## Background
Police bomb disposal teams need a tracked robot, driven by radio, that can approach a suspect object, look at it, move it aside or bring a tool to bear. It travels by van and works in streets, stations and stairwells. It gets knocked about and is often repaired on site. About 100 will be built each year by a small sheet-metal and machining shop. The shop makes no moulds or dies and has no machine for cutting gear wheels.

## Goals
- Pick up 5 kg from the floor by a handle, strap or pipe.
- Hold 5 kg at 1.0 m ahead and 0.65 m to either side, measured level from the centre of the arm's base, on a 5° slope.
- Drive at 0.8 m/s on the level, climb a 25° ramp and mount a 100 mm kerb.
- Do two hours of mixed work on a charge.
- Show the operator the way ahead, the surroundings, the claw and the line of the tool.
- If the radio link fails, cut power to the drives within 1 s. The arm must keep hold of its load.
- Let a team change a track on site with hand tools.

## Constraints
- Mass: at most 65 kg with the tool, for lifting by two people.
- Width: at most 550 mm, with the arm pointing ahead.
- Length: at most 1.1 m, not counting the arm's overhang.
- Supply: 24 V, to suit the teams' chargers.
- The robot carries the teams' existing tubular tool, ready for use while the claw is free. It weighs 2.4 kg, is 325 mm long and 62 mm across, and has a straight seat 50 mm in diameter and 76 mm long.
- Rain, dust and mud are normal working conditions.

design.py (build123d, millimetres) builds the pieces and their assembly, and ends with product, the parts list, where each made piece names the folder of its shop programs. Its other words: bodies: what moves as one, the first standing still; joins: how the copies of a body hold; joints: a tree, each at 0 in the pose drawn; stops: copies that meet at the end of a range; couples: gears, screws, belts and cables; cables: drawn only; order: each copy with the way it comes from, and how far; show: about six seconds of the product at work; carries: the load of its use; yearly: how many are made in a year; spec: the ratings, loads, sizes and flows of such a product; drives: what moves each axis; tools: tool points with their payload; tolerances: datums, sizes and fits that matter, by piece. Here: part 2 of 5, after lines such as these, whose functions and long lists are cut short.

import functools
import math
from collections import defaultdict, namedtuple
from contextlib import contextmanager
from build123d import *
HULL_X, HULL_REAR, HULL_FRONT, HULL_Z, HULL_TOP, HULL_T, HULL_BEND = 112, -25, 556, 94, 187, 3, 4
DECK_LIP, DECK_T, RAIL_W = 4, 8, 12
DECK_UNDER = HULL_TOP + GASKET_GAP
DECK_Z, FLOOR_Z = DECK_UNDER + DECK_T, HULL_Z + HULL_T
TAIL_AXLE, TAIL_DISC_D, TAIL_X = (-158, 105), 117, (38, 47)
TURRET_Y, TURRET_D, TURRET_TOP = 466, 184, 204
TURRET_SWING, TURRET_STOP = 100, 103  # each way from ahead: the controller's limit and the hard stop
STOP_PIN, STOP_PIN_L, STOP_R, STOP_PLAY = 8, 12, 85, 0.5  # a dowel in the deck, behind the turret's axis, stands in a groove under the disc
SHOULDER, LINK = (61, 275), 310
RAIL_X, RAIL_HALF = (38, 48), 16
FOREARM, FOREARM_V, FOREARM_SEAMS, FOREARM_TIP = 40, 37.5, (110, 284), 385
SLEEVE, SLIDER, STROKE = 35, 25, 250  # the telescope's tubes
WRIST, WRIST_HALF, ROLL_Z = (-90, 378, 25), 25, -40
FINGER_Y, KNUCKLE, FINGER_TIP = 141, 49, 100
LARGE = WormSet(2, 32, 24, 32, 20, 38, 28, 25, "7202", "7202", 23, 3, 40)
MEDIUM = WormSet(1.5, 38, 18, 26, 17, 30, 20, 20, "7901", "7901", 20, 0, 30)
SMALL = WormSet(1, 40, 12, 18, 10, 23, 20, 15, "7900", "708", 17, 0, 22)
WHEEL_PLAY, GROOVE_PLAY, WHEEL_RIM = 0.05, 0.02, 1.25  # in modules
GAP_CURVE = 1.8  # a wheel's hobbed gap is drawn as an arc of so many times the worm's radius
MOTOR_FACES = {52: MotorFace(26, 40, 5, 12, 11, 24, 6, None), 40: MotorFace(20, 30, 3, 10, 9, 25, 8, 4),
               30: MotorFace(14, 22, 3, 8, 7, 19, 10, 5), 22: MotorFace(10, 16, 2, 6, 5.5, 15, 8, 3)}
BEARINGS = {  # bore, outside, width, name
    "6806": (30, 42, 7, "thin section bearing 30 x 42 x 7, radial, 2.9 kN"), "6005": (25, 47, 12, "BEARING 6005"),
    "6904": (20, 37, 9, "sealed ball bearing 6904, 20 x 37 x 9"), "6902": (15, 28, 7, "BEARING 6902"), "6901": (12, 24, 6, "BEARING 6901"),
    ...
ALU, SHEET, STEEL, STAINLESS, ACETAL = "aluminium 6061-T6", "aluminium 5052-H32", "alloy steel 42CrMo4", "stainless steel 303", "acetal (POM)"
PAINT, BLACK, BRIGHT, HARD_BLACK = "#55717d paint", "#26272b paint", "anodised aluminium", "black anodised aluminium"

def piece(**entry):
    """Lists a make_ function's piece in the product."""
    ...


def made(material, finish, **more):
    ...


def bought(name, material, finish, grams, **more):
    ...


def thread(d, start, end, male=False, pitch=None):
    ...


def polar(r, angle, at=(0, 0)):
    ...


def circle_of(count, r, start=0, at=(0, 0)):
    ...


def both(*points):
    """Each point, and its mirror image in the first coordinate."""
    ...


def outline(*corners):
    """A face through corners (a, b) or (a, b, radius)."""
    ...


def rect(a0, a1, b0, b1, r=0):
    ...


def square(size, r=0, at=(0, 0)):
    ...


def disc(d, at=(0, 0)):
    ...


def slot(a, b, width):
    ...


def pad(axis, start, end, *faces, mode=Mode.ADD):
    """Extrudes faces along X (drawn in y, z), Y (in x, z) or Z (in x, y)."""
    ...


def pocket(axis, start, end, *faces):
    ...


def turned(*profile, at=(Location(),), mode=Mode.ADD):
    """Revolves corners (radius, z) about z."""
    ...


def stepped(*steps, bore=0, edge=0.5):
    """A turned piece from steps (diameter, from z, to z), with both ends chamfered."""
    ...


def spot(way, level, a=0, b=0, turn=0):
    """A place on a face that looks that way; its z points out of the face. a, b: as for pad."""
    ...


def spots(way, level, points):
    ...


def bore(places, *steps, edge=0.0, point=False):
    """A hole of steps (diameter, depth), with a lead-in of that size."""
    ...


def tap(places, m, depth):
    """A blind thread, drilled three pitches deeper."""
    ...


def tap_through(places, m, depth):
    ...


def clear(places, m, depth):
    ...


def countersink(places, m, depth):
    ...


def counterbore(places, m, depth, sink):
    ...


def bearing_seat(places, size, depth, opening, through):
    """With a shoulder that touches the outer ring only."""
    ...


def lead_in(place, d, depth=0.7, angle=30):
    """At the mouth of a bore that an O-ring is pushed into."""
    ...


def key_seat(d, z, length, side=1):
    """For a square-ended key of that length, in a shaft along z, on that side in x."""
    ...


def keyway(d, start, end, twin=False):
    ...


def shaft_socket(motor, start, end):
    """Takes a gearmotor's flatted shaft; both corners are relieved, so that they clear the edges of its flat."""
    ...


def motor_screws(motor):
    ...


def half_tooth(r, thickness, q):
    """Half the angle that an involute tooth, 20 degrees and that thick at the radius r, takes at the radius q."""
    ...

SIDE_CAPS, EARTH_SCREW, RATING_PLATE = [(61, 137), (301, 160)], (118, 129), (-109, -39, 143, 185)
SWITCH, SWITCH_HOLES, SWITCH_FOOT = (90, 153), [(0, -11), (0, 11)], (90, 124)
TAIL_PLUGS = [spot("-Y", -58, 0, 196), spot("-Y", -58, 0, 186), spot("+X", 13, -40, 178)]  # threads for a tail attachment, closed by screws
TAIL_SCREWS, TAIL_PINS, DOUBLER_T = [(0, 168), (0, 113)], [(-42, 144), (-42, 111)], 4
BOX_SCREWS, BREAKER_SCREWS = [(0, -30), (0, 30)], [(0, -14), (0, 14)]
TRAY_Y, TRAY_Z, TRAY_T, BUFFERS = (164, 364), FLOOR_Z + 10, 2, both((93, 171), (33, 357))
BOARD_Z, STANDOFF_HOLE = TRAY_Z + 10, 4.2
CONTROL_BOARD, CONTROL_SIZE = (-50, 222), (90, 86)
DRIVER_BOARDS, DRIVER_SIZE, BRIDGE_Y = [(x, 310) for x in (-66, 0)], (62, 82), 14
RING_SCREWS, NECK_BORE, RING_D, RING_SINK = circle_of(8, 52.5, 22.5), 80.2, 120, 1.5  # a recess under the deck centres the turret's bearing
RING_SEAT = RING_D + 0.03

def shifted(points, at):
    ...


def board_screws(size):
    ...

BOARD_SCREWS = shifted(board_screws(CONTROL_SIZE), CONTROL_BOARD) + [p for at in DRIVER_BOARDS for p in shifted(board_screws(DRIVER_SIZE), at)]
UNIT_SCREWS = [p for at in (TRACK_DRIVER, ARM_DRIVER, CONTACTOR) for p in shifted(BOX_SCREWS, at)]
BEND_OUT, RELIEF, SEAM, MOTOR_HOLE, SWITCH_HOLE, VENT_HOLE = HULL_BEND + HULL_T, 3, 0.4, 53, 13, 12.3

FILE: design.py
@made(ACETAL, "white plastic")
def make_cable_hook():
    """Its screw is at the origin."""
    with BuildPart() as hook:
        pad("X", 0, 6, outline((-5, -5, 1), (5, -5, 1), (5, 21, 3), (37, 19, 3), (37, 8, 1), (46, 8, 1), (46, 27, 9), (-5, 30, 8)))
        pad("X", 0, 6, outline((0, -5), (5, -13, 3), (46, -16, 7), (46, 1, 1), (37, 1, 1), (37, -7, 3), (5, -5)))
        clear([spot("+X", 6)], 3, 6)
    return hook.part


@made(SHEET, BRIGHT)
def make_switch_plate():
    with BuildPart() as plate:
        pad("Y", -2, 0, rect(-18, 17, -21, 21, 2))
        bore([spot("-Y", -2)], (SWITCH_HOLE, 2))
        clear(spots("-Y", -2, SWITCH_HOLES), 3, 2)
    return plate.part


@made(ACETAL, "black plastic")
def make_switch_bezel():
    with BuildPart() as bezel:
        pad("Y", -4, -2, rect(-10, 10, -17, 17, 3))
        bore([spot("-Y", -4)], (SWITCH_HOLE, 2))
        clear(spots("-Y", -4, SWITCH_HOLES), 3, 2)
    return bezel.part


@bought("self-adhesive rating plate 70 x 42 x 0.5", "aluminium", BRIGHT, 4)
def make_rating_plate():
    with BuildPart() as plate:
        pad("Y", -0.5, 0, rect(*RATING_PLATE, 1))
    return plate.part


SWITCH_THREADS = [(z, 0) for _, z in SWITCH_HOLES] + [(SWITCH_FOOT[1] - SWITCH[1], 0)]


@bought("main switch with circuit breaker 40 A, 24 V, sealed toggle, ignition-protected", "PBT", "black plastic", 60, threads=[thread(3, (x, 0, 0), (x, 0, -7)) for x, _ in SWITCH_THREADS])
def make_main_switch():
    with BuildPart() as switch:
        pad("Z", -34, 0, rect(-20.5, 20.5, -9.5, 9.5, 1))
        pad("Z", -8, 0, rect(-34, 0, -6, 6, 2))
        turned((0, 0), (6.3, 0), (6.3, 9), (2, 10), (2.6, 19, 2), (0, 19))
        tap_through(spots("+Z", 0, SWITCH_THREADS), 3, 7)
    return switch.part


def boxed_unit(width, length, height, foot=0):
    """A case with two M3 threads in its underside."""
    with BuildPart() as unit:
        pad("Z", 0, height, rect(-width / 2, width / 2, -length / 2, length / 2, 3))
        if foot:
            pocket("Z", foot, height, rect(-width, width, length / 2 - 12, length), rect(-width, width, -length, 12 - length / 2))  # terminal ledges
        tap_through(spots("-Z", 0, BOX_SCREWS), 3, 8)
    return unit.part


UNIT_THREADS = [thread(3, (x, y, 0), (x, y, 8)) for x, y in BOX_SCREWS]


@bought("two-antenna digital radio 2.4 GHz, with Ethernet and serial ports, 12 V 10 W", "aluminium", "grey paint", 320, threads=UNIT_THREADS)
def make_radio():
    return boxed_unit(20, 110, 64)


@bought("video encoder with two-way audio, 4 channels, two Ethernet ports, 12 V 5 W", "aluminium", "black paint", 200, threads=UNIT_THREADS)
def make_video_encoder():
    return boxed_unit(20, 84, 36)


@bought("dual brushless motor driver 24 V, 2 x 30 A, CAN, with encoder inputs and brake outputs", "aluminium", "blue paint", 220, threads=UNIT_THREADS)
def make_track_driver():
    return boxed_unit(60, 84, 30, 14)


@bought("four-axis brushless motor driver 24 V, 4 x 10 A, CAN, with Hall and angle inputs and brake outputs", "aluminium", "blue paint", 200, threads=UNIT_THREADS)
def make_arm_driver():
    return boxed_unit(60, 80, 30, 14)


FUSE_BLOCK_H = 14


@bought("sealed blade fuse block, two buses, 5 A and 10, 10, 20 A, 32 V", "PBT", "black plastic", 45, threads=UNIT_THREADS)
def make_fuse_block():
    """Guards each thin supply lead at its start."""
    return boxed_unit(20, 72, FUSE_BLOCK_H)


@bought("sealed contactor 24 V 50 A, coil 3 W, ignition-protected", "PBT", "black plastic", 150, threads=UNIT_THREADS)
def make_contactor():
    return boxed_unit(34, 72, 42, 14)


@bought("self-resetting circuit breaker 4 A, 24 V, ignition-protected", "PBT", "black plastic", 25, threads=[thread(3, (x, y, 0), (x, y, 8)) for x, y in BREAKER_SCREWS])
def make_charge_breaker():
    """Guards the lead to the charging socket."""
    with BuildPart() as breaker:
        pad("Z", 0, 20, rect(-9, 9, -18, 18, 2))
        tap_through(spots("-Z", 0, BREAKER_SCREWS), 3, 8)
    return breaker.part


@bought("rubber buffer 12 x 10, M3 both ends", "rubber NR", "black rubber", 3, threads=[thread(3, (0, 0, 0), (0, 0, 4.5)), thread(3, (0, 0, 10), (0, 0, 5.5))])
def make_tray_buffer():
    with BuildPart() as buffer:
        pad("Z", 0, 10, disc(12))
        tap_through([spot("-Z", 0), spot("+Z", 10)], 3, 4.5)
    return buffer.part


@made(SHEET, "aluminium")
def make_board_tray():
    with BuildPart() as tray:
        pad("Z", 0, TRAY_T, rect(-100, 100, *TRAY_Y, 5))
        clear(spots("+Z", TRAY_T, BUFFERS + UNIT_SCREWS), 3, TRAY_T)
        bore(spots("+Z", TRAY_T, BOARD_SCREWS), (STANDOFF_HOLE, TRAY_T))
    return tray.part


@piece(bought="STANDOFF M3x10", finish="steel")
def make_board_standoff():
    with BuildPart() as post:
        turned((1.5, 0), (2.1, 0), (2.1, 10), (1.5, 10))
    return post.part


def bare_board(size):
    with BuildPart() as board:
        pad("Z", 0, 1.6, rect(-size[0] / 2, size[0] / 2, -size[1] / 2, size[1] / 2))
        bore(spots("+Z", 1.6, board_screws(size)), (3.2, 1.6))
    return board.part


@made("FR4", "green")
def make_control_board():
    """Processor, converters, bus and the contactor's output."""
    return bare_board(CONTROL_SIZE)


@made("FR4", "green")
def make_driver_board():
    """Three H-bridges."""
    return bare_board(DRIVER_SIZE)


@bought("thermal gap pad 28 x 20 x 9, 3 W/mK, self-adhesive", "silicone", "grey rubber", 13)
def make_thermal_pad():
    """Pressed to 8 between the tray and the board, it cools the elbow's bridge."""
    with BuildPart() as cushion:
        pad("Z", TRAY_Z + TRAY_T, BOARD_Z, rect(-14, 14, BRIDGE_Y - 11, BRIDGE_Y + 9))
    return cushion.part


def panel_socket(d, collar, height, under=8):
    """Screws into a panel, and has the same thread above its collar."""
    with BuildPart() as socket:
        stepped((d, -under, 0), (collar, 0, 3), (d, 3, height), edge=0.4)
    return socket.part


def socket_threads(d, height, under=8, pitch=None):
    return [thread(d, (0, 0, 0), (0, 0, -under), True, pitch), thread(d, (0, 0, 3), (0, 0, height), True, pitch)]


def angled_plug(d, nut, body, height, reach):
    """Its coupling nut stands on z = 0, and its cable leaves toward +x."""
    with BuildPart() as plug:
        stepped((nut, 0, height - body / 2 - 2), (body, height - body / 2 - 2, height + body / 2), edge=0.6)
        turned((0, 0), (body / 2 - 0.5, 0), (body / 2 - 0.5, 0.7 * reach), (body / 3, reach), (0, reach), at=[spot("+X", 0, 0, height)])
        tap_through([spot("-Z", 0)], d, 7)
    return plug.part


@bought("circular socket M24, 37 pins, 5 A", "brass", "nickel", 36, threads=socket_threads(24, 9.5))
def make_arm_socket():
    return panel_socket(24, 30, 9.5)


@bought("angled circular plug M24, 37 pins, 5 A", "aluminium", "dark grey paint", 75, threads=[thread(24, (0, 0, 0), (0, 0, 7))])
def make_arm_plug():
    return angled_plug(24, 30, 24, 36, 42)


SOCKET_TAIL = DECK_Z - HULL_TOP + RAIL_W + 1


@bought("coaxial socket 50 ohm, M8, with a long crimp sleeve", "brass", "nickel", 8, threads=socket_threads(8, 7, DECK_T))
def make_antenna_socket():
    with BuildPart() as socket:
        stepped((6, -SOCKET_TAIL, -DECK_T), (8, -DECK_T, 0), (12, 0, 3), (8, 3, 7), edge=0.4)
    return socket.part


@bought("angled coaxial plug 50 ohm, M8", "brass", "black plastic", 12, threads=[thread(8, (0, 0, 0), (0, 0, 7))])
def make_antenna_plug():
    return angled_plug(8, 12, 11, 11, 26)


def capped_fitting(d, collar, cap, height, under):
    with BuildPart() as fitting:
        stepped((d, -under, 0), (collar, 0, 3), (cap - 4, 3, 5), (cap, 5, height), edge=1)
    return fitting.part


@bought("latching stop button M20, 2 NC, 24 V 3 A", "PA6", "black plastic", 35, threads=[thread(20, (0, 0, 0), (0, 0, -10), True)])
def make_stop_button():
    return capped_fitting(20, 27, 21, 22, 30)


@bought("tether socket M12 with flange and cap, 8 pins", "brass", "white plastic", 25, threads=[thread(12, (0, 0, 0), (0, 0, -10), True)])
def make_tether_socket():
    with BuildPart() as socket:
        stepped((12, -14, 0), (30, 0, 5), (18, 5, 7), (22, 7, 14), edge=1)
        pad("Z", 0, 2, square(36, 3))
    return socket.part


@bought("charging socket M12 with cap, 24 V 2.5 A", "brass", "black plastic", 20, threads=[thread(12, (0, 0, 0), (0, 0, -10), True)])
def make_charging_socket():
    return capped_fitting(12, 20, 19, 21, 14)


@bought("membrane vent plug M12", "PA6", "black plastic", 4, threads=[thread(12, (0, 0, 0), (0, 0, -9), True)])
def make_vent_plug():
    """One at the top of the batteries' room lets gas out; a low one lets air in."""
    return capped_fitting(12, 16, 17, 10, 9)


# ---------------------------------------------------------------- tail wheels

TAIL_ARM_T, TAIL_BORE, TAIL_GROOVE, TAIL_END = 12, 22, 20.5, TAIL_AXLE[0] - 17


@made(ALU, "aluminium")
def make_tail_doubler():
    """Inside the rear wall, it spreads the pull of the tail block's screws."""
    with BuildPart() as doubler:
        pad("Y", 0, DOUBLER_T, rect(-25, 25, HULL_Z + BEND_OUT + 0.3, HULL_TOP - RAIL_W - 0.3, 3))
        clear(spots("+Y", DOUBLER_T, TAIL_SCREWS), 6, DOUBLER_T)
    return doubler.part


@made(ALU, BLACK)
def make_tail_block():
    with BuildPart() as block:
        pad("X", -13, 13, outline((HULL_REAR, 96), (HULL_REAR, HULL_TOP - 1), (HULL_REAR - 6, HULL_TOP - 1), (HULL_REAR - 6, 203, 2), (-58, 203, 2), (-58, 96, 12)))
        pocket("Y", -58, HULL_REAR - 8, rect(-TAIL_ARM_T / 2 - 0.2, TAIL_ARM_T / 2 + 0.2, 80, 166, 5.5))
        bore(spots("+X", 13, TAIL_PINS), (8.1, 13))
        tap_through(spots("+X", 0, TAIL_PINS), 6, 13)
        tap([spot("+Y", HULL_REAR, *TAIL_SCREWS[0])], 6, 12)
        tap_through([spot("+Y", HULL_REAR, *TAIL_SCREWS[1])], 6, 8)
        tap(TAIL_PLUGS, 3, 7)
    return block.part


@made(ALU, BLACK)
def make_tail_arm():
    half = TAIL_ARM_T / 2
    with BuildPart() as arm:
        pad("X", -half, half, outline((-34, 100, 4), (-34, 152, 6), (-50, 152, 6), (-54, 124, 8), (TAIL_END, TAIL_AXLE[1] + 17, 15), (TAIL_END, TAIL_AXLE[1] - 18, 15)))
        bore(spots("+X", half, TAIL_PINS), (8.1, TAIL_ARM_T))
        bore([spot("+X", half, *TAIL_AXLE)], (TAIL_BORE, TAIL_ARM_T), edge=0.5)
        tap_through([spot("-Y", TAIL_END, 0, TAIL_AXLE[1])], 4, 8)  # its set screw stands in the axle's groove
    return arm.part


@made(ALU, BLACK)
def make_tail_axle():
    a, b = TAIL_X[0] - 0.2, TAIL_X[1] + 0.2
    with BuildPart() as axle:
        stepped((10.9, -b, -a), (21.5, -a, -TAIL_ARM_T / 2), (TAIL_BORE + 0.06, -TAIL_ARM_T / 2, -2.1), (TAIL_GROOVE, -2.1, 2.1),
                (TAIL_BORE + 0.06, 2.1, TAIL_ARM_T / 2), (21.5, TAIL_ARM_T / 2, a), (10.9, a, b))
        tap([spot("+Z", b), spot("-Z", -b)], 5, 12)
    return axle.part


@made(ACETAL, "#2c2c30 plastic")
def make_tail_disc():
    with BuildPart() as wheel:
        stepped((TAIL_DISC_D, 0, TAIL_X[1] - TAIL_X[0]), bore=11, edge=1)
    return wheel.part


@bought("locking pin 8 x 19 with ring, M6 end", "stainless steel", "stainless steel", 16, threads=[thread(6, (0, 0, -19), (0, 0, -26), True)])
def make_tail_pin():
    with BuildPart() as pin:
        stepped((6, -26, -19), (8, -19, 0), (12, 0, 5))
        with Locations((-6, 0, 3.5)):
            Torus(10.5, 1.1)
    return pin.part


# ---------------------------------------------------------------- worm sets

def lead_angle(gears):
    return math.asin(gears.module / gears.worm_d)


def lead(gears):
    return math.pi * gears.module / math.cos(lead_angle(gears))


def wheel_radius(gears):
    return gears.teeth * lead(gears) / 2 / math.pi


def centres(gears):
    return round(wheel_radius(gears) + gears.worm_d / 2, 1)


def adapter_at(gears):
    """From the worm's middle to the motor's adapter, past the near bearing and the case's collar behind it."""
    return gears.seat + BEARINGS[gears.near][2] + gears.collar


def motor_at(gears):
    return adapter_at(gears) + MOTOR_FACES[gears.motor].adapter


def groove_flanks(gears):
    """Half the width of the worm's groove, at its root and at its tip."""
    half, slope = lead(gears) / 4 + GROOVE_PLAY * gears.module, math.tan(math.radians(20))
    return half - 1.25 * gears.module * slope, half + gears.module * slope


def thread_end(gears):
    """The chamfer at each end of the thread, which leaves no feather edge."""
    return 2.25 * gears.module + 0.3


def worm(gears):
    """Right-handed, along z with the motor toward +z; a groove lies on +x at z = 0. The shims that take up its end play are left out."""
    (near, _, near_w, _), (far, _, far_w, _) = BEARINGS[gears.near], BEARINGS[gears.far]
    root, tip, half, step = gears.worm_d / 2 - 1.25 * gears.module, gears.worm_d / 2 + gears.module, gears.thread / 2, lead(gears)
    narrow, wide = groove_flanks(gears)
    over = 0.3 * math.tan(math.radians(20))
    groove = Solid.sweep(outline((root, -narrow), (tip + 0.3, -wide - over), (tip + 0.3, wide + over), (root, narrow)).moved(Plane.XZ.location),
                         Edge.make_helix(step, step, root), is_frenet=True)
    neck, turns = 2 * root - 0.2, math.ceil(half / step + 0.5)
    with BuildPart() as part:
        stepped((2 * tip, -half, half), edge=thread_end(gears))
        for k in range(-turns, turns):
            add(groove.moved(Pos(0, 0, k * step)), mode=Mode.SUBTRACT)
        stepped((far, -gears.seat - far_w, -gears.seat), (neck, -gears.seat, gears.seat - 1.5), (max(neck, near + 2), gears.seat - 1.5, gears.seat),
                (near, gears.seat, gears.seat + near_w), edge=0.4)
        face = MOTOR_FACES[gears.motor]
        shaft_socket(gears.motor, motor_at(gears) - face.reach - 0.5, adapter_at(gears))
    return part.part


def worm_wheel(gears, hub=True):
    """About z, a tooth on +x. Rim and teeth wrap the worm, so that they touch it along a line."""
    r, m = wheel_radius(gears), gears.module
    half = lambda q: 180 / gears.teeth - half_tooth(r, lead(gears) / 2 - WHEEL_PLAY * m, q)
    flanks = [[polar(q, s * half(q)) for q in (r - 1.25 * m, r, r + (WHEEL_RIM + 0.1) * m)] for s in (1, -1)]
    gap = Face(Wire([*(Edge.make_three_point_arc(*flank) for flank in flanks), *(Edge.make_line(flanks[0][k], flanks[1][k]) for k in (0, 2))]))
    gap = Solid.revolve(gap, 360, Axis((r + GAP_CURVE * gears.worm_d / 2, 0, 0), (0, 1, 0))).rotate(Axis.X, -math.degrees(lead_angle(gears)))
    with BuildPart() as wheel:
        pad("Z", -gears.face / 2, gears.face / 2, disc(2 * (r + WHEEL_RIM * m)))
        Torus(r + gears.worm_d / 2, gears.worm_d / 2 - m, mode=Mode.SUBTRACT)  # the throat
        add([gap.rotate(Axis.Z, (k + 0.5) * 360 / gears.teeth) for k in range(gears.teeth)], mode=Mode.SUBTRACT)
        if hub:
            stepped((gears.hub_d, -gears.hub / 2, gears.hub / 2), edge=0.4)
            bore([spot("+Z", gears.hub / 2)], (gears.bore, gears.hub), edge=0.4)
            keyway(gears.bore, -gears.hub / 2, gears.hub / 2, twin=gears is not SMALL)
        else:
            bore([spot("+Z", gears.face / 2)], (FINGER_BORE, gears.face))
            bore(spots("+Z", gears.face / 2, circle_of(2, FINGER_DOWEL, 90 / gears.teeth)), (4, gears.face))
    return wheel.part


@made(STEEL, "steel")
def make_large_worm():
    return worm(LARGE)


@made(STEEL, "steel")
def make_medium_worm():
    return worm(MEDIUM)


@made("stainless steel 420", "stainless steel")
def make_small_worm():
    """Stainless, as the claw's is out in the weather."""
    return worm(SMALL)


def sold_wheel(gears, bored, grams):
    return bought(f"throated worm wheel, module {gears.module}, {gears.teeth} teeth, for a right-hand worm of {gears.worm_d}, CuAl10Ni5Fe4, {bored}", "aluminium bronze", "bronze", grams)


@sold_wheel(LARGE, "bore 25 H7, two keyways", 460)
def make_large_wheel():
    return worm_wheel(LARGE)


@sold_wheel(MEDIUM, "bore 20 H7, two keyways", 310)
def make_medium_wheel():
    return worm_wheel(MEDIUM)


@sold_wheel(SMALL, "bore 15 H7, keyway", 100)
def make_small_wheel():
    return worm_wheel(SMALL)


@sold_wheel(SMALL, "bore 6 F7, two pin holes", 95)
def make_finger_wheel():
    return worm_wheel(SMALL, hub=False)


def motor_adapter(motor):
    """The motor is screwed to z = 0; radial screws hold the adapter in its bore, against a bearing's outer ring or the case's collar."""
    face = MOTOR_FACES[motor]
    with BuildPart() as adapter:
        stepped((motor + 0.1, 0, face.adapter), edge=0.4)
        bore([spot("+Z", face.adapter)], (face.pilot + 6, 0.5), (face.pilot + 0.1, face.adapter))
        counterbore(spots("+Z", face.adapter, motor_screws(motor)), face.thread, face.adapter, face.adapter - 5)
        tap_through([Rot(0, 0, a) * spot("+X", motor / 2 + 0.1, 0, face.adapter / 2) for a in range(0, 360, 90)], face.radial, (motor - face.pilot) / 2 + 1.5)
    return adapter.part


@made(ALU, "aluminium")
def make_large_adapter():
    return motor_adapter(40)


@made(ALU, "aluminium")
def make_medium_adapter():
    return motor_adapter(30)


@made(ALU, "aluminium")
def make_small_adapter():
    return motor_adapter(22)


def code_ring(gears):
    with BuildPart() as ring:
        pad("Z", 0, 1, disc(2 * READER_R[gears] + 5))
        pocket("Z", 0, 1, disc(gears.hub_d + 0.1))
    return ring.part


READER_R = {LARGE: 30, MEDIUM: 24, SMALL: 18}


@bought("magnetic code ring 38 x 65 x 1", "bonded ferrite", "dark grey plastic", 8)
def make_large_code_ring():
    return code_ring(LARGE)


@bought("magnetic code ring 30 x 53 x 1", "bonded ferrite", "dark grey plastic", 5)
def make_medium_code_ring():
    return code_ring(MEDIUM)


@bought("magnetic code ring 23 x 41 x 1", "bonded ferrite", "dark grey plastic", 3)
def make_small_code_ring():
    return code_ring(SMALL)


def worm_bore(gears, mouth, to_worm):
    """From the motor's side: room for motor and adapter, then both bearings' seat. to_worm: from the mouth to the worm's middle."""
    far, outside, width, _ = BEARINGS[gears.far]
    bore([mouth], (gears.motor + 0.2, to_worm - adapter_at(gears)), (outside, to_worm + gears.seat + width), (far + 6, to_worm + gears.seat + width + 1), edge=0.5)


# ---------------------------------------------------------------- turret

TURRET_RING_TOP = DECK_UNDER + RING_SINK
TURRET_RING_Z = TURRET_RING_TOP - 15
TURRET_WHEEL_Z, TURRET_CASE_Z = 155, 135
INNER_RING_SCREWS = circle_of(8, 32.5)
CASE_BOLTS = [RING_SCREWS[k] for k in (0, 4, 7)]
FOOT_T, FOOT_BOLTS, FOOT_SCREWS = 4, both((36.5, -62), (36.5, 30)), both((19, -62), (19, 4), (19, 32), (19, 70))
TURRET_CASE_Y, TURRET_MOUTH = centres(MEDIUM) + 20, adapter_at(MEDIUM) + 13
DRIVE_CAMERA, CAMERA_FOOT = (75, 262), [(65, 13), (75, 13)]
TURRET_BEARING = "bolted crossed roller bearing 55 x 120 x 15, static 29.5 kN"


@bought(TURRET_BEARING, "bearing steel", "ground steel", 631)
def make_turret_outer_ring():
    with BuildPart() as ring:
        stepped((RING_D, 0, 15), bore=86)
        counterbore(spots("-Z", 0, RING_SCREWS), 5, 15, 5.4)
    return ring.part


@bought(TURRET_BEARING, "bearing steel", "ground steel", 369, threads=[thread(5, (x, y, 15), (x, y, 0)) for x, y in INNER_RING_SCREWS])
def make_turret_inner_ring():
    with BuildPart() as ring:
        stepped((85.8, 0, 15), bore=55)
        tap_through(spots("+Z", 15, INNER_RING_SCREWS), 5, 15)
    return ring.part


@made(ALU, "#59666a paint")
def make_turret_disc():
    """z = 0 on the bearing."""
    top, under = TURRET_TOP - TURRET_RING_TOP, DECK_Z + 1 - TURRET_RING_TOP
    swing, roof = TURRET_STOP - math.degrees(STOP_PLAY / STOP_R), STOP_PIN_L + STOP_PLAY - RING_SINK
    with BuildPart() as plate:
        stepped((54.95, -3, 0), (80, 0, 2), (77, 2, 4.65), (80, 4.65, under), (TURRET_D, under, top))
        counterbore(spots("+Z", top, INNER_RING_SCREWS[::2]), 5, top, 6)
        tap_through(spots("+Z", top, FOOT_BOLTS), 5, top - under)
        tap_through(spots("+Z", top, CAMERA_FOOT), 4, top - under)
        with BuildSketch(Plane.XY.offset(under)):  # the stop pin's groove
            SlotArc(Edge.make_three_point_arc(*(polar(STOP_R, a - 90) for a in (-swing, 0, swing))), STOP_PIN + 2 * STOP_PLAY)
        extrude(amount=roof - under, mode=Mode.SUBTRACT)
    return plate.part


@made(STEEL, "steel")
def make_turret_spindle():
    """z = 0 on the bearing's underside."""
    wheel = TURRET_WHEEL_Z - TURRET_RING_Z
    with BuildPart() as spindle:
        stepped((MEDIUM.bore - 0.02, wheel - MEDIUM.hub / 2 + 0.3, wheel + MEDIUM.hub / 2), (30, wheel + MEDIUM.hub / 2, -5), (78, -5, 0), (54.95, 0, 3))
        countersink(spots("-Z", -5, INNER_RING_SCREWS[1::2]), 5, 5)
        key_seat(MEDIUM.bore, wheel - 4.5, 17)  # open at the spindle's end
        tap([spot("-Z", wheel - MEDIUM.hub / 2 + 0.3)], 5, 12)
    return spindle.part


@made(ALU, "aluminium")
def make_turret_case():
    """Hangs under the bearing's outer ring, which centres it."""
    a, middle, top = centres(MEDIUM), -adapter_at(MEDIUM) - 5, TURRET_RING_Z + 3
    with BuildPart() as case:
        pad("Z", TURRET_CASE_Z, top, outline((-63, -41, 10), (63, -41, 10), (63, 29, 10), (38, TURRET_CASE_Y, 4), (-TURRET_MOUTH, TURRET_CASE_Y, 2), (-TURRET_MOUTH, 8, 8), (-63, -8, 8)))
        bore([spot("+Z", top)], (RING_SEAT, 3))
        pocket("Z", TURRET_RING_Z, top, rect(-30, 30, 40, 70))
        bore([spot("+Z", TURRET_RING_Z)], (88, 1), (80, 6), (62, TURRET_RING_Z - TURRET_CASE_Z - 6), (30, TURRET_RING_Z - TURRET_CASE_Z - 1.5))
        worm_bore(MEDIUM, spot("-X", -TURRET_MOUTH, a, TURRET_WHEEL_Z), TURRET_MOUTH)
        countersink([spot("-Z", TURRET_CASE_Z, middle, a), spot("+Y", TURRET_CASE_Y, middle, TURRET_WHEEL_Z)], 5, 6)
        counterbore(spots("-Z", TURRET_CASE_Z, CASE_BOLTS), 5, TURRET_RING_Z - TURRET_CASE_Z, 5)
        tap_through([spot("-Z", TURRET_CASE_Z, 0, -READER_R[MEDIUM])], 5, 6)
    return case.part


@made(ALU, "#59666a paint")
def make_shoulder_foot():
    with BuildPart() as foot:
        pad("Z", 0, FOOT_T, outline((-30, -84), (30, -84), (43, -68, 6), (43, 50, 6), (30, 84), (-30, 84), (-43, 50, 6), (-43, -68, 6)))
        clear(spots("+Z", FOOT_T, FOOT_BOLTS), 5, FOOT_T)
        countersink(spots("-Z", 0, FOOT_SCREWS), 4, FOOT_T)
    return foot.part


@made(ALU, BLACK)
def make_drive_camera_stand():
    x, z = DRIVE_CAMERA
    with BuildPart() as stand:
        pad("X", x - 15, x + 5, outline((7, TURRET_TOP), (58, TURRET_TOP), (58, 230, 3.5), (80, 230, 1), (80, z - 20), (20, z - 20, 8), (20, TURRET_TOP + 5), (7, TURRET_TOP + 5)))
        clear(spots("+Z", TURRET_TOP + 5, CAMERA_FOOT), 4, 5)
        bore([spot("+X", x + 5, 33, 230)], (10, 20))
        counterbore(spots("-Z", 230, [(x - 2, y) for y in (66, 75)]), 3, 14, 2)
    return stand.part


@bought("sealed drive camera 12 V, 40 mm, with LED ring", "aluminium", "black paint", 130, threads=[thread(3, (-2, y, -20), (-2, y, -13)) for y in (66, 75)])
def make_drive_camera():
    with BuildPart() as camera:
        turned((0, 26), (3.5, 26), (3.5, 34), (11, 34), (12, 43), (19, 45), (20, 82), (0, 82), at=[Rot(-90, 0, 0)])
        pad("Y", 60, 82, rect(-9, 9, -20, -10))
        pad("Y", 80, 92, square(40, 4))
        bore([spot("+Y", 92)], (26, 2))
        tap_through(spots("-Z", -20, [(-2, 66), (-2, 75)]), 3, 7)
    return camera.part


# ---------------------------------------------------------------- shoulder

CASE_X, CASE_REAR, CASE_Z, CASE_TOP, CASE_R, COVER_X = 30, -84, TURRET_TOP + FOOT_T, 281, 43, 24
CASE_FRONT, SHOULDER_WORM_Z = SHOULDER[0] + CASE_R, SHOULDER[1] - centres(LARGE)
SHOULDER_SCREWS = [(-78, 275), (-30, 276)] + [polar(CASE_R - 4.3, a, SHOULDER) for a in (180, 125, 55, 0)] + [(84, 213)]
SHOULDER_BOLTS = [(-50, 213.5), (-22, 213.5), (21, 213.5)]
NOSE_CAP_SCREWS, REAR_CAP_SCREWS = circle_of(4, 22.6, 45), circle_of(4, 25.5, 45)
GLANDS_IN, GLANDS_OUT, CAMERA_GLAND = [(-61, 259), (-38, 259)], [(-16, 261), (3, 261)], (-62, 261)
DOME, BUMPERS = (0, -28), [(0, -68, CASE_TOP), (0, SHOULDER[0], SHOULDER[1] + CASE_R - 1.5)]


def shoulder_outline():
    rise = CASE_TOP - SHOULDER[1]
    foot = SHOULDER[0] - math.sqrt(CASE_R ** 2 - rise ** 2)
    corners = [(foot, CASE_TOP), (CASE_REAR + 2, CASE_TOP), (CASE_REAR, CASE_TOP - 2), (CASE_REAR, CASE_Z), (CASE_FRONT, CASE_Z), (CASE_FRONT, SHOULDER[1])]
    blend = 6
    centre = (SHOULDER[0] - math.sqrt((CASE_R + blend) ** 2 - (rise + blend) ** 2), CASE_TOP + blend)
    angle = math.degrees(math.atan2(centre[1] - SHOULDER[1], centre[0] - SHOULDER[0]))
    corners[0] = (centre[0], CASE_TOP)
    return Face(Wire([*(Edge.make_line(p, q) for p, q in zip(corners, corners[1:])),
                      Edge.make_three_point_arc(corners[-1], polar(CASE_R, 90, SHOULDER), polar(CASE_R, angle, SHOULDER)),
                      Edge.make_three_point_arc(polar(CASE_R, angle, SHOULDER), polar(blend, (angle - 270) / 2, centre), corners[0])]))

@made(ALU, PAINT)
def make_shoulder_case():
    """Its inside is."""
    on_cover, adapter = lambda points: spots("+X", COVER_X, points), SHOULDER[0] - adapter_at(LARGE)
    with BuildPart() as case:
        pad("X", -CASE_X, COVER_X, shoulder_outline())
        bore(on_cover([SHOULDER]), (70, COVER_X + 13.5), edge=0.5)
        bearing_seat([spot("+X", -13.5, *SHOULDER)], "6005", 12.5, SHOULDER_JOINT.nose, 16.5)
        lead_in(spot("-X", -CASE_X, *SHOULDER), SHOULDER_JOINT.nose)
        pocket("X", -CASE_X + 5, COVER_X, rect(-73, 13, 246, 272, 6.5))  # wiring bay
        bore([spot("-Y", CASE_REAR, 0, SHOULDER_WORM_Z)], (LARGE.motor + 0.2, adapter - CASE_REAR), edge=0.5)
        bore([spot("+Y", CASE_FRONT, 0, SHOULDER_WORM_Z)], (BEARINGS[LARGE.far][1], CASE_FRONT - adapter - LARGE.collar), (29, CASE_FRONT - adapter), edge=0.5)  # the collar takes the arm's weight from the worm
        tap(on_cover(SHOULDER_SCREWS), 3, 8)
        tap(on_cover(SHOULDER_BOLTS), 4, 7)
        countersink([spot("-X", -CASE_X, adapter - 4, SHOULDER_WORM_Z), spot("+X", COVER_X, adapter - 4, SHOULDER_WORM_Z)], 4, 11)
        tap(spots("-Z", CASE_Z, FOOT_SCREWS), 4, 7)
        tap(spots("+Y", CASE_FRONT, shifted(NOSE_CAP_SCREWS, (0, SHOULDER_WORM_Z))), 3, 8)
        tap(spots("-Y", CASE_REAR, shifted(REAR_CAP_SCREWS, (0, SHOULDER_WORM_Z))), 3, 8)
        tap_through(spots("-X", -CASE_X, GLANDS_IN + GLANDS_OUT[1:]), 16, 5)
        tap_through(spots("-X", -CASE_X, GLANDS_OUT[:1]), 12, 5)
        tap_through([spot("-X", -CASE_X, *polar(READER_R[LARGE], 215, SHOULDER))], 5, 16.5)
        bore([spot("+Z", CASE_TOP, *DOME)], (20, CASE_TOP - 272))
        tap_through(spots("+Z", CASE_TOP, shifted(circle_of(2, 16, 90), DOME)), 3, CASE_TOP - 272)
        pocket("Z", BUMPERS[1][2], BUMPERS[1][2] + 2, disc(19, BUMPERS[1][:2]))
        tap_through([spot("+Z", z, x, y) for x, y, z in BUMPERS], 3, 12)
    return case.part


@made(ALU, PAINT)
def make_shoulder_cover():
    with BuildPart() as cover:
        pad("X", COVER_X, CASE_X, shoulder_outline())
        pad("X", 14, COVER_X, disc(69.95, SHOULDER))
        bearing_seat([spot("-X", 14, *SHOULDER)], "6005", 12, SHOULDER_JOINT.nose, 16)
        lead_in(spot("+X", CASE_X, *SHOULDER), SHOULDER_JOINT.nose)
        counterbore(spots("+X", CASE_X, SHOULDER_SCREWS), 3, 6, 3)
        clear(spots("+X", CASE_X, SHOULDER_BOLTS), 4, 6)
        tap_through([spot("+X", CASE_X, *CAMERA_GLAND)], 12, 6)
    return cover.part


@made(ALU, PAINT)
def make_worm_cap():
    """Takes the shoulder worm's thrust when the arm leans back."""
    reach = CASE_R - LARGE.seat - BEARINGS[LARGE.far][2]
    with BuildPart() as cap:
        pad("Z", 0, 4, square(42, 5))
        pad("Z", -reach, 0, disc(BEARINGS[LARGE.far][1] - 0.1))
        bore([spot("-Z", -reach)], (29, reach - 2))
        clear(spots("+Z", 4, NOSE_CAP_SCREWS), 3, 4)
    return cap.part


@made(SHEET, PAINT)
def make_motor_lid():
    with BuildPart() as lid:
        pad("Z", 0, 1.5, square(45, 4))
        clear(spots("+Z", 1.5, REAR_CAP_SCREWS), 3, 1.5)
    return lid.part


@made(ALU, "#8b979c paint")
def make_wiring_cap():
    with BuildPart() as cap:
        turned((0, -2), (9.9, -2), (9.9, 0), (22, 0), (22, 2), (11, 8), (0, 8))
        bore(spots("+Z", 8, circle_of(2, 16, 90)), (6, 6), (3.4, 8))
    return cap.part


@bought("rubber buffer 18 x 6 with a hole for M3", "rubber NR", "black rubber", 2)
def make_arm_bumper():
    with BuildPart() as bumper:
        stepped((18, 0, 6), edge=1.5)
        counterbore([spot("+Z", 6)], 3, 6, 3.5)
    return bumper.part


# Dowels take the torque from each hub into its rail; they end blind in the rail
Joint = namedtuple("Joint", "gears bearing bearing_x end_d end_x nose flange pilot screws thread key dowels dowel")
SHOULDER_JOINT = Joint(LARGE, "6005", 14, 20, 43.5, 31, 52, 6, circle_of(4, 20.5, 45), 5, (25, 16), circle_of(4, 20.5), 6)
ELBOW_JOINT = Joint(MEDIUM, "6904", MEDIUM.hub / 2, 15, 42, 25, 38, 0, circle_of(5, 14.5), 4, (20, 18), circle_of(5, 15, 36)[1:4], 4)
HUB_DOWEL_L = 12


def hub_start(joint):
    return joint.bearing_x + BEARINGS[joint.bearing][2]


def end_key_at(joint):
    return hub_start(joint) + 0.5 + joint.key[1] / 2


def joint_shaft(joint):
    """With two keys for the wheel, and one for each hub."""
    d, start = joint.gears.bore, hub_start(joint) - 0.2
    with BuildPart() as shaft:
        stepped((joint.end_d - 0.02, -joint.end_x, -start), (d, -start, start), (joint.end_d - 0.02, start, joint.end_x))
        for s in (1, -1):
            key_seat(d, 0, joint.key[0], s)
            key_seat(joint.end_d, s * (end_key_at(joint) + 6), joint.key[1] + 12)  # open at the shaft's end
    return shaft.part


def joint_hub(joint):
    """z as on the shaft; its nose runs in the case on an O-ring."""
    start, face, flange = hub_start(joint), RAIL_X[0], RAIL_X[0] - 7.5
    groove = flange - 3.6
    pilot = [(joint.nose - 0.05, face, face + joint.pilot)] if joint.pilot else []
    with BuildPart() as hub:
        stepped((joint.nose - 0.15, start, groove), (joint.nose - 2.4, groove, groove + 2), (joint.nose - 0.15, groove + 2, flange), (joint.flange, flange, face), *pilot, bore=joint.end_d, edge=0.3)
        keyway(joint.end_d, start, face + joint.pilot)
        tap_through(spots("+Z", face, joint.screws), joint.thread, 7.5)
        bore(spots("+Z", face, joint.dowels), (joint.dowel - 0.01, 7.5))
    return hub.part


@made(STEEL, "steel")
def make_shoulder_shaft():
    return joint_shaft(SHOULDER_JOINT)


@made(STEEL, "steel")
def make_elbow_shaft():
    return joint_shaft(ELBOW_JOINT)


@made(STEEL, "nickel")
def make_shoulder_hub():
    return joint_hub(SHOULDER_JOINT)


@made(STEEL, "nickel")
def make_elbow_hub():
    return joint_hub(ELBOW_JOINT)


BRACE_SCREWS, RAIL_CLAMPS = [(0, 140), (9, 113)], [(0, 67), (0, 225)]


def up_link(points, at=0):
    """Points of a hub, whose x lies along the link, in the link's y, z."""
    return [(b, a + at) for a, b in points]


def link_rail(s):
    """s = 1 on the right; z runs from the shoulder to the elbow."""
    inside, outside = s * RAIL_X[0], s * RAIL_X[1]
    way_in, way_out = ("-X", "+X")[::s]
    with BuildPart() as rail:
        pad("X", inside, outside, slot((0, 0), (0, LINK), 2 * RAIL_HALF), disc(56), disc(ELBOW_JOINT.flange, (0, LINK)))
        fillet([e for e in rail.edges().filter_by(Axis.X) if abs(abs(e.center().Y) - RAIL_HALF) < 0.01 and 5 < e.center().Z < LINK], 12)
        pocket("X", inside, inside + s * 6, *[slot((0, a), (0, b), 24) for a, b in ((46, 60), (87, 91), (165, 195), (222, 266))])
        bore([spot(way_in, inside)], (SHOULDER_JOINT.nose, SHOULDER_JOINT.pilot + 0.5), edge=0.5)
        bore([spot(way_in, inside, 0, LINK)], (ELBOW_JOINT.end_d, 4.5), edge=0.5)
        clear(spots(way_out, outside, up_link(SHOULDER_JOINT.screws) + BRACE_SCREWS), 5, 10)
        clear(spots(way_out, outside, up_link(ELBOW_JOINT.screws, LINK)), 4, 10)
        for joint, z in ((SHOULDER_JOINT, 0), (ELBOW_JOINT, LINK)):
            bore(spots(way_in, inside, up_link(joint.dowels, z)), (joint.dowel + 0.02, HUB_DOWEL_L / 2 + 1), point=True)
        if s < 0:
            tap_through(spots(way_out, outside, RAIL_CLAMPS), 4, 4)
    return rail.part


@made(ALU, PAINT)
def make_right_rail():
    return link_rail(1)


@made(ALU, PAINT)
def make_left_rail():
    return link_rail(-1)


@bought("double cable clamp 2 x 7", "PA6", "black plastic", 3)
def make_cable_clamp():
    """The cables lie along x."""
    with BuildPart() as clamp:
        pad("X", -5, 5, outline((-15, 0), (15, 0), (15, 10, 5), (-15, 10, 5)))
        pocket("X", -5, 5, *[slot((y, -1), (y, 3.6), 7.2) for y in (-8, 8)])
        clear([spot("+Z", 10)], 4, 10)
    return clamp.part


BRACE_SPAN = math.dist(*BRACE_SCREWS)


@made(ALU, PAINT)
def make_rail_brace():
    ends = [(0, -BRACE_SPAN / 2), (0, BRACE_SPAN / 2)]
    with BuildPart() as brace:
        pad("X", -RAIL_X[0], RAIL_X[0], slot(*ends, 14))
        bore([spot("+Y", 7)], (19, 14))
        tap(spots("+X", RAIL_X[0], ends) + spots("-X", -RAIL_X[0], ends), 5, 13)
    return brace.part


# ---------------------------------------------------------------- elbow and forearm; y along the forearm from the elbow's axis

HALF, ELBOW_COVER_X, SPIGOT, FOREARM_WALL = FOREARM / 2, 16.5, 30, 3
FOREARM_TOP, FOREARM_UNDER, ELBOW_BOSS, ELBOW_ROOM = FOREARM_V + HALF, FOREARM_V - HALF, 29.5, ELBOW_JOINT.bearing_x
TUBE_SEAT = 34.5  # the extruded tube's ends are broached to size
ELBOW_SCREWS = [(-36, 45), (-36, -28), (22, -32), (42, 22.5), (46, 52.5), (103, 22.5), (103, 52.5)]
TUBE_SCREWS = [(y, FOREARM_V + s * 12.5) for y in (FOREARM_SEAMS[0] + 18, FOREARM_SEAMS[1] - 18) for s in (1, -1)]
TUBE_ENDS = [(FOREARM_SEAMS[0], FOREARM_SEAMS[0] + SPIGOT + 1), (FOREARM_SEAMS[1] - SPIGOT - 1, FOREARM_SEAMS[1])]
FOREARM_SOCKETS = [(0, 241), (0, 272)]
SLEEVE_X, SADDLES, SADDLE_L = -HALF - SLEEVE / 2, (84, 318), 44
SADDLE_SCREWS, SADDLE_WALL = [(-13.5, -14), (-13.5, 14)], 4.2
SADDLE_SIDE = -HALF - SLEEVE - SADDLE_WALL


def elbow_outline():
    return outline((FOREARM_SEAMS[0], FOREARM_TOP), (-46, FOREARM_TOP, 20), (-46, -45, 20), (38, -45, 30), (38, FOREARM_UNDER, 8), (FOREARM_SEAMS[0], FOREARM_UNDER))


def saddle_threads(y):
    for way, z in (("+Z", FOREARM_TOP), ("-Z", FOREARM_UNDER)):
        tap(spots(way, z, shifted(SADDLE_SCREWS, (0, y))), 3, 6)


def spigot(start, end, screws):
    """Goes into the forearm tube."""
    half = TUBE_SEAT / 2 - 0.03
    pad("Y", start, end, square(2 * half, 1, (0, FOREARM_V)))
    tap_through(spots("+X", half, screws) + spots("-X", -half, screws), 3, 12)


@made(ALU, PAINT)
def make_elbow_case():
    """Its inside is."""
    end, middle = FOREARM_SEAMS[0] + SPIGOT, adapter_at(MEDIUM) + 5
    with BuildPart() as case:
        pad("X", -HALF, ELBOW_COVER_X, elbow_outline())
        pad("X", -ELBOW_BOSS, -HALF, disc(39.5))
        spigot(FOREARM_SEAMS[0], end, TUBE_SCREWS[:2])
        bore([spot("+X", ELBOW_COVER_X)], (62, ELBOW_COVER_X + ELBOW_ROOM), edge=0.5)
        bearing_seat([spot("+X", -ELBOW_ROOM)], "6904", 9, ELBOW_JOINT.nose, ELBOW_BOSS - ELBOW_ROOM)
        lead_in(spot("-X", -ELBOW_BOSS), ELBOW_JOINT.nose)
        worm_bore(MEDIUM, spot("+Y", end, 0, centres(MEDIUM)), end)
        countersink([spot("+Z", FOREARM_TOP, 0, middle), spot("-X", -HALF, middle, centres(MEDIUM))], 5, 6)
        tap(spots("+X", ELBOW_COVER_X, ELBOW_SCREWS), 2.5, 6)
        tap_through([spot("-X", -HALF, 0, -READER_R[MEDIUM])], 5, HALF - ELBOW_ROOM)
        saddle_threads(SADDLES[0])
    return case.part


@made(ALU, PAINT)
def make_elbow_cover():
    with BuildPart() as cover:
        pad("X", ELBOW_COVER_X, HALF, elbow_outline())
        pad("X", HALF, ELBOW_BOSS, disc(54))
        pad("X", ELBOW_ROOM, ELBOW_COVER_X, disc(61.95))
        bearing_seat([spot("-X", ELBOW_ROOM)], "6904", 9, ELBOW_JOINT.nose, ELBOW_BOSS - ELBOW_ROOM)
        lead_in(spot("+X", ELBOW_BOSS), ELBOW_JOINT.nose)
        counterbore(spots("+X", HALF, ELBOW_SCREWS), 2.5, 4, 2.3)
    return cover.part


@made(ALU, PAINT)
def make_forearm_tube():
    with BuildPart() as tube:
        pad("Y", *FOREARM_SEAMS, square(FOREARM, 0.5, (0, FOREARM_V)))
        pocket("Y", *FOREARM_SEAMS, square(FOREARM - 2 * FOREARM_WALL, 0, (0, FOREARM_V)))
        for start, end in TUBE_ENDS:
            pocket("Y", start, end, square(TUBE_SEAT, 0, (0, FOREARM_V)))
        countersink(spots("+X", HALF, TUBE_SCREWS) + spots("-X", -HALF, TUBE_SCREWS), 3, FOREARM_WALL)
        tap_through(spots("+Z", FOREARM_TOP, FOREARM_SOCKETS), 12, FOREARM_WALL)
    return tube.part


@made(ALU, PAINT)
def make_forearm_nose():
    start = FOREARM_SEAMS[1] - SPIGOT
    with BuildPart() as nose:
        pad("X", -HALF, HALF, outline((FOREARM_SEAMS[1], FOREARM_UNDER), (FOREARM_TIP, FOREARM_UNDER, 6), (FOREARM_TIP, FOREARM_TOP, 6), (FOREARM_SEAMS[1], FOREARM_TOP)))
        spigot(start, FOREARM_SEAMS[1], TUBE_SCREWS[2:])
        bore([spot("-Y", start, 0, FOREARM_V)], (30, SPIGOT - 5), (20, FOREARM_TIP - start - 10), point=True)
        bore([spot("+Z", FOREARM_V + TUBE_SEAT / 2, *FOREARM_SOCKETS[1])], (13, 10))
        saddle_threads(SADDLES[1])
    return nose.part


FINE_PITCH = 1  # IEC 61076-2-101, M12 x 1


@bought("circular socket M12, 17 pins, 1.5 A", "brass", "nickel", 9, threads=socket_threads(12, 9.5, FOREARM_WALL, FINE_PITCH))
def make_forearm_socket():
    return panel_socket(12, 16, 9.5, FOREARM_WALL)


@bought("angled circular plug M12, 17 pins, metal", "brass", "nickel", 20, threads=[thread(12, (0, 0, 0), (0, 0, 7), pitch=FINE_PITCH)])
def make_forearm_plug():
    return angled_plug(12, 15, 12, 21, 14)


@bought("angled circular plug M12, 17 pins, moulded", "brass and TPU", "#f2b400 plastic", 12, threads=[thread(12, (0, 0, 0), (0, 0, 7), pitch=FINE_PITCH)])
def make_wrist_plug():
    return angled_plug(12, 15, 14, 23, 34)


# ---------------------------------------------------------------- telescope; on its own centre line, y as on the forearm

SLEEVE_Y, SLEEVE_WALL, SLIDER_Y, SLIDER_WALL = (-46, 388), 2, (85, 392), 2.5
MOTOR_PLATE_Y, THRUST_Y, NUT_Y, PISTON_Y, SCREW_END = (40, 50), (50, 60), 63, 67, 345
SLEEVE_IN, SLIDER_IN = SLEEVE - 2 * SLEEVE_WALL, SLIDER - 2 * SLIDER_WALL + 0.4  # both broached to size: the outer tube right through, the inner one at its ends
SLIDER_ENDS = [(SLIDER_Y[0], SLIDER_Y[0] + 21), (SLIDER_Y[1] - 27, SLIDER_Y[1])]
BUSH_Y, BUSH_HOLE = SLIDER_Y[0] + STROKE, SLIDER + 0.3
SLEEVE_SCREWS = [(sum(MOTOR_PLATE_Y) / 2, 0), (sum(THRUST_Y) / 2, 11.5), (sum(THRUST_Y) / 2, -11.5)]
BUSH_SCREWS, PLUG_SCREW_Y = [(0, BUSH_Y + 12), (0, SLEEVE_Y[1] - 10)], SLEEVE_Y[0] + 5
PISTON_SCREWS, HEAD_SCREWS = both((7.2, SLIDER_Y[0] + 12)), [(0, SLIDER_Y[1] - 20), (0, SLIDER_Y[1] - 8)]
NUT_SCREWS = circle_of(2, 11.3, 45)
LEAD_SCREW, SCREW_LEAD = "lead screw Tr12 x 3 with flanged bronze nut, 295 long, end machined", 3


def above_and_below(size, points):
    return spots("+Z", size / 2, points) + spots("-Z", -size / 2, points)


def plug_screws(size):
    return [spot("+Z", size / 2, 0, PLUG_SCREW_Y), spot("-X", -size / 2, PLUG_SCREW_Y)]


@made(ALU, PAINT)
def make_outer_tube():
    with BuildPart() as tube:
        pad("Y", *SLEEVE_Y, square(SLEEVE, 0.5))
        pocket("Y", *SLEEVE_Y, square(SLEEVE_IN))
        clear(spots("-X", -SLEEVE / 2, SLEEVE_SCREWS), 3, SLEEVE_WALL)
        clear([spot("+Z", SLEEVE / 2, 0, SLEEVE_SCREWS[0][0]), *plug_screws(SLEEVE)], 3, SLEEVE_WALL)
        tap_through(above_and_below(SLEEVE, BUSH_SCREWS), 3, SLEEVE_WALL)  # their screws are pins in the bush, and clamp nothing
        bore([spot("-X", -SLEEVE / 2, y) for y in SADDLES], (4.1, SLEEVE_WALL))
    return tube.part


@made(ALU, HARD_BLACK)
def make_inner_tube():
    with BuildPart() as tube:
        pad("Y", *SLIDER_Y, square(SLIDER, 0.5))
        pocket("Y", *SLIDER_Y, square(SLIDER - 2 * SLIDER_WALL))
        for start, end in SLIDER_ENDS:
            pocket("Y", start, end, square(SLIDER_IN))
        countersink(above_and_below(SLIDER, HEAD_SCREWS), 3, SLIDER_WALL)
        countersink(above_and_below(SLIDER, PISTON_SCREWS), 2.5, SLIDER_WALL)
    return tube.part


@made(ALU, PAINT)
def make_tube_saddle():
    """Holds the outer tube against the forearm's left side."""
    left, half = -HALF - SLEEVE, SLEEVE / 2 + 0.15
    with BuildPart() as saddle:
        pad("Y", -SADDLE_L / 2, SADDLE_L / 2, rect(SADDLE_SIDE, -2, -HALF - 3, HALF + 3, 2))
        pocket("X", -HALF, 5, rect(-30, 30, -HALF, HALF))
        pocket("X", left, -HALF, rect(-30, 30, -half, half))
        countersink(spots("+Z", HALF + 3, SADDLE_SCREWS) + spots("-Z", -HALF - 3, SADDLE_SCREWS), 3, 3)
        tap_through([spot("-X", SADDLE_SIDE)], 4, SADDLE_WALL)  # its screw is a pin in the tube
    return saddle.part


def sleeve_block(start, end):
    pad("Y", start, end, square(SLEEVE_IN - 0.2, 2))


@made(ACETAL, "black plastic")
def make_tube_plug():
    """Closes the outer tube, and is the bush for the motor's lead."""
    with BuildPart() as plug:
        sleeve_block(SLEEVE_Y[0], SLEEVE_Y[0] + 10)
        pad("Y", SLEEVE_Y[0] - 2, SLEEVE_Y[0], square(SLEEVE, 2))
        bore([spot("-Y", SLEEVE_Y[0] - 2)], (4.5, 12), edge=1)
        tap(plug_screws(SLEEVE_IN - 0.2), 3, 7)
    return plug.part


@made(ALU, "aluminium")
def make_telescope_motor_plate():
    face = MOTOR_FACES[30]
    with BuildPart() as plate:
        sleeve_block(*MOTOR_PLATE_Y)
        bore([spot("+Y", MOTOR_PLATE_Y[1])], (19, 3), (face.pilot + 0.1, face.adapter))
        counterbore(spots("+Y", MOTOR_PLATE_Y[1], motor_screws(30)), 3, face.adapter, 5)
        tap_through([spot("-X", 0.1 - SLEEVE_IN / 2, *SLEEVE_SCREWS[0]), spot("+Z", SLEEVE_IN / 2 - 0.1, 0, SLEEVE_SCREWS[0][0])], 3, 9)
    return plate.part


@made(ALU, "aluminium")
def make_thrust_block():
    with BuildPart() as block:
        sleeve_block(*THRUST_Y)
        bearing_seat([spot("-Y", THRUST_Y[0])], "6901", 6, 17, 10)
        tap(spots("-X", 0.1 - SLEEVE_IN / 2, SLEEVE_SCREWS[1:]), 3, 7)
    return block.part


@bought(LEAD_SCREW, "steel C45", "steel", 215)
def make_lead_screw():
    """Along z, as y on the forearm."""
    with BuildPart() as screw:
        stepped((12, THRUST_Y[0] - 2.5, THRUST_Y[0] - 1.05), (11.5, THRUST_Y[0] - 1.05, THRUST_Y[0]), (12, THRUST_Y[0], THRUST_Y[0] + 6), (15, THRUST_Y[0] + 6, NUT_Y), (11.9, NUT_Y, SCREW_END), edge=0.4)
        shaft_socket(30, THRUST_Y[0] - 2.5, THRUST_Y[1])
    return screw.part


@bought(LEAD_SCREW, "bronze", "bronze", 32)
def make_lead_nut():
    with BuildPart() as nut:
        stepped((29, 0, PISTON_Y - NUT_Y), (16, PISTON_Y - NUT_Y, 22), bore=12, edge=0.3)
        countersink(spots("-Z", 0, NUT_SCREWS), 2.5, 4)
    return nut.part


@made(ACETAL, "white plastic")
def make_tube_piston():
    """The inner tube's rear guide; it carries the nut."""
    with BuildPart() as piston:
        pad("Y", PISTON_Y, SLIDER_Y[0], square(SLEEVE_IN - 0.3, 2))
        pad("Y", SLIDER_Y[0], SLIDER_Y[0] + 20, square(SLIDER_IN - 0.1, 1))
        bore([spot("-Y", PISTON_Y)], (16.1, 18.5), (12.6, 38))
        tap(spots("-Y", PISTON_Y, [(-a, -b) for a, b in NUT_SCREWS]), 2.5, 9)
        tap(above_and_below(SLIDER_IN - 0.1, PISTON_SCREWS), 2.5, 6.5)
    return piston.part


@made(ACETAL, "black plastic")
def make_tube_bush():
    """The front guide and wiper, and the outer stop."""
    with BuildPart() as bush:
        sleeve_block(BUSH_Y, SLEEVE_Y[1])
        pad("Y", SLEEVE_Y[1], SLEEVE_Y[1] + 3, square(SLEEVE, 2))
        pocket("Y", BUSH_Y, SLEEVE_Y[1] + 3, square(BUSH_HOLE))
        bore(above_and_below(SLEEVE_IN - 0.2, BUSH_SCREWS), (3.1, 3))
    return bush.part


CHEEK_X = (WRIST[0] + WRIST_HALF + 1 - SLEEVE_X, -SLEEVE / 2 - 1)
WRIST_ON_TUBE, AXLE_SCREWS, AXLE_FLANGE = (WRIST[1], WRIST[2] - FOREARM_V), circle_of(4, 12.3, 45), 32
HEAD_END, CHEEK_SCREWS = SLIDER_Y[1] + 12, [(SLIDER_Y[1] + 6, z) for z in (-7, 7)]
TAIL_Y, TAIL_T = 220, 4  # the cheek's tail holds the moving end of the coiled cable
TENON_X, HEAD_SINK = CHEEK_X[1] - 1.5, 4  # the head stands in a slot of the cheek, which takes the wrist's torque
CHEEK_SLOT = (SLIDER_Y[1] - 0.02, HEAD_END + 0.02)


@bought("external circlip DIN 471, 12 x 1", "spring steel", "blackened steel", 0.5)
def make_circlip():
    with BuildPart() as clip:
        turned((5.75, 0), (7.6, 0), (7.6, 1), (5.75, 1))
        pocket("Z", 0, 1, rect(0, 9, -1.5, 1.5))
    return clip.part


@made(ALU, PAINT)
def make_tube_head():
    with BuildPart() as head:
        pad("Y", SLIDER_Y[1], HEAD_END, rect(TENON_X, SLIDER / 2, -SLIDER / 2, SLIDER / 2, 1))
        pad("Y", SLIDER_Y[1] - 26, SLIDER_Y[1], square(SLIDER_IN - 0.1, 1))
        counterbore(spots("+X", SLIDER / 2, CHEEK_SCREWS), 5, SLIDER / 2 - TENON_X, HEAD_SINK)
        tap_through(spots("+Z", SLIDER_IN / 2, HEAD_SCREWS), 3, SLIDER_IN)
    return head.part


@made(ALU, PAINT)
def make_wrist_cheek():
    """Reaches back beside the outer tube, and carries the wrist's axle."""
    y, z = WRIST_ON_TUBE
    with BuildPart() as cheek:
        pad("X", *CHEEK_X, outline((y - 20, z - 20, 19), (HEAD_END + 5, z - 20, 12), (HEAD_END + 5, 14, 10), (y - 20, 14)))
        pad("X", CHEEK_X[0], CHEEK_X[0] + TAIL_T, rect(TAIL_Y - 8, y, -14, 14, 4))
        tap_through([spot("-X", CHEEK_X[0], TAIL_Y)], 4, TAIL_T)
        pocket("X", TENON_X, CHEEK_X[1], rect(*CHEEK_SLOT, z - 20, 14))
        bore([spot("-X", CHEEK_X[0], y, z)], (10, 8), edge=0.4)
        countersink(spots("+X", CHEEK_X[1], shifted(AXLE_SCREWS, (y, z))), 4, 8)
        tap_through(spots("-X", CHEEK_X[0], CHEEK_SCREWS), 5, 8)
    return cheek.part


# ---------------------------------------------------------------- wrist and claw; y along the claw from the pitch axis

WRIST_REAR, WRIST_FRONT, WRIST_TOP, WRIST_UNDER = -34, 87, 40, ROLL_Z - WRIST_HALF
CAP_D, CAP_X, CAP_SCREWS = 63, 21, circle_of(4, 27.3, 45)
ROLL_MOTOR_Y, SLIP_RING_Y, SLIP_RING_END, ROLL_BEARINGS_Y = 22, 34, 47, (55, 80)  # the slip ring lies partly round the roll motor's shaft, which leaves room for the grip motor's brake
CUP_END, CUP_SEAT, CUP_PIN_Y = -82, (33, 8), WRIST_REAR + 4  # the roll motor goes in and out at the rear, under a cup
FRONT_SCREWS = both((19.5, ROLL_Z - 19.5), (19.5, ROLL_Z + 19.5), (19.5, WRIST_TOP - 6))
TOOL_SCREWS = [(33, -52), (49, -52), (32, -33)]
CLAW_CAMERA, CLAW_CAMERA_SCREWS = (62, -4), circle_of(2, 15, 90)
JUNCTION, JUNCTION_SCREWS = (27, -6), circle_of(2, 12, 90)
LEAD_SLOTS = [(81, 95, centres(SMALL)), (SLIP_RING_END - 2, SLIP_RING_END + 2, ROLL_Z)]  # the pitch motor's is open to the front, the slip ring's lies at its front face; a rubber plug fills each
LEAD_SLOT_X, WRIST_CLAMP, GREASE_PLUG_Y = -9, (-4, 22), -29
PALM_Y, PALM_HALF, PALM_SLOT = 92, 19, 9.3
GRIP_MOTOR_Y, FINGER_DOWEL, FINGER_T, FINGER_PIN, FINGER_BORE = FINGER_Y - motor_at(SMALL), 9, 4, 6, 6.03


@made(ALU, PAINT)
def make_wrist_case():
    a, adapter = centres(SMALL), adapter_at(SMALL) + 4
    with BuildPart() as case:
        pad("X", -WRIST_HALF, WRIST_HALF, outline((WRIST_FRONT, WRIST_TOP), (WRIST_REAR, WRIST_TOP, 16), (WRIST_REAR, ROLL_Z - 19, 1), (2, ROLL_Z - 19, 12), (16, WRIST_UNDER, 12), (WRIST_FRONT, WRIST_UNDER)))
        bore([spot("+X", WRIST_HALF)], (CAP_D + 0.4, WRIST_HALF - CAP_X), (45, WRIST_HALF + 9.5))
        bearing_seat([spot("+X", -9.5)], "6902", 7.5, 22, 16)
        tap(spots("+X", CAP_X, CAP_SCREWS), 3, 6)
        worm_bore(SMALL, spot("+Y", WRIST_FRONT, 0, a), WRIST_FRONT)
        bore([spot("-Y", WRIST_REAR, 0, a)], (21, GREASE_PLUG_Y - WRIST_REAR), (12, GREASE_PLUG_Y - WRIST_REAR + 5))
        counterbore([spot("+X", WRIST_HALF, adapter, a), spot("-X", -WRIST_HALF, adapter, a)], 3, 15, 9)
        bore([spot("+Y", WRIST_FRONT, 0, ROLL_Z)], (42, WRIST_FRONT - ROLL_BEARINGS_Y[0]), (36.1, WRIST_FRONT - SLIP_RING_Y), (26, WRIST_FRONT - ROLL_MOTOR_Y - MOTOR_FACES[30].adapter), edge=0.5)
        bore([spot("-Y", WRIST_REAR, 0, ROLL_Z)], CUP_SEAT, (30.2, ROLL_MOTOR_Y + MOTOR_FACES[30].adapter - WRIST_REAR), edge=0.4)
        tap_through([spot("+X", WRIST_HALF, CUP_PIN_Y, ROLL_Z), spot("-X", -WRIST_HALF, CUP_PIN_Y, ROLL_Z)], 3, 9)
        tap([spot("-X", -WRIST_HALF, *WRIST_CLAMP)], 4, 7)
        countersink([spot("-X", -WRIST_HALF, ROLL_MOTOR_Y + 5, ROLL_Z), spot("-Z", WRIST_UNDER, 0, ROLL_MOTOR_Y + 5)], 5, 11)
        tap(spots("+Y", WRIST_FRONT, FRONT_SCREWS), 3, 8)
        tap(spots("+X", WRIST_HALF, TOOL_SCREWS), 4, 7.5)
        tap(spots("-X", -WRIST_HALF, shifted(CLAW_CAMERA_SCREWS, CLAW_CAMERA) + shifted(JUNCTION_SCREWS, JUNCTION)), 3, 6)
        pocket("X", -WRIST_HALF, LEAD_SLOT_X, *[slot((a, z), (b, z), 6.5) for a, b, z in LEAD_SLOTS])
        tap_through([spot("-X", -WRIST_HALF, *polar(READER_R[SMALL], 180))], 5, 16)
    return case.part
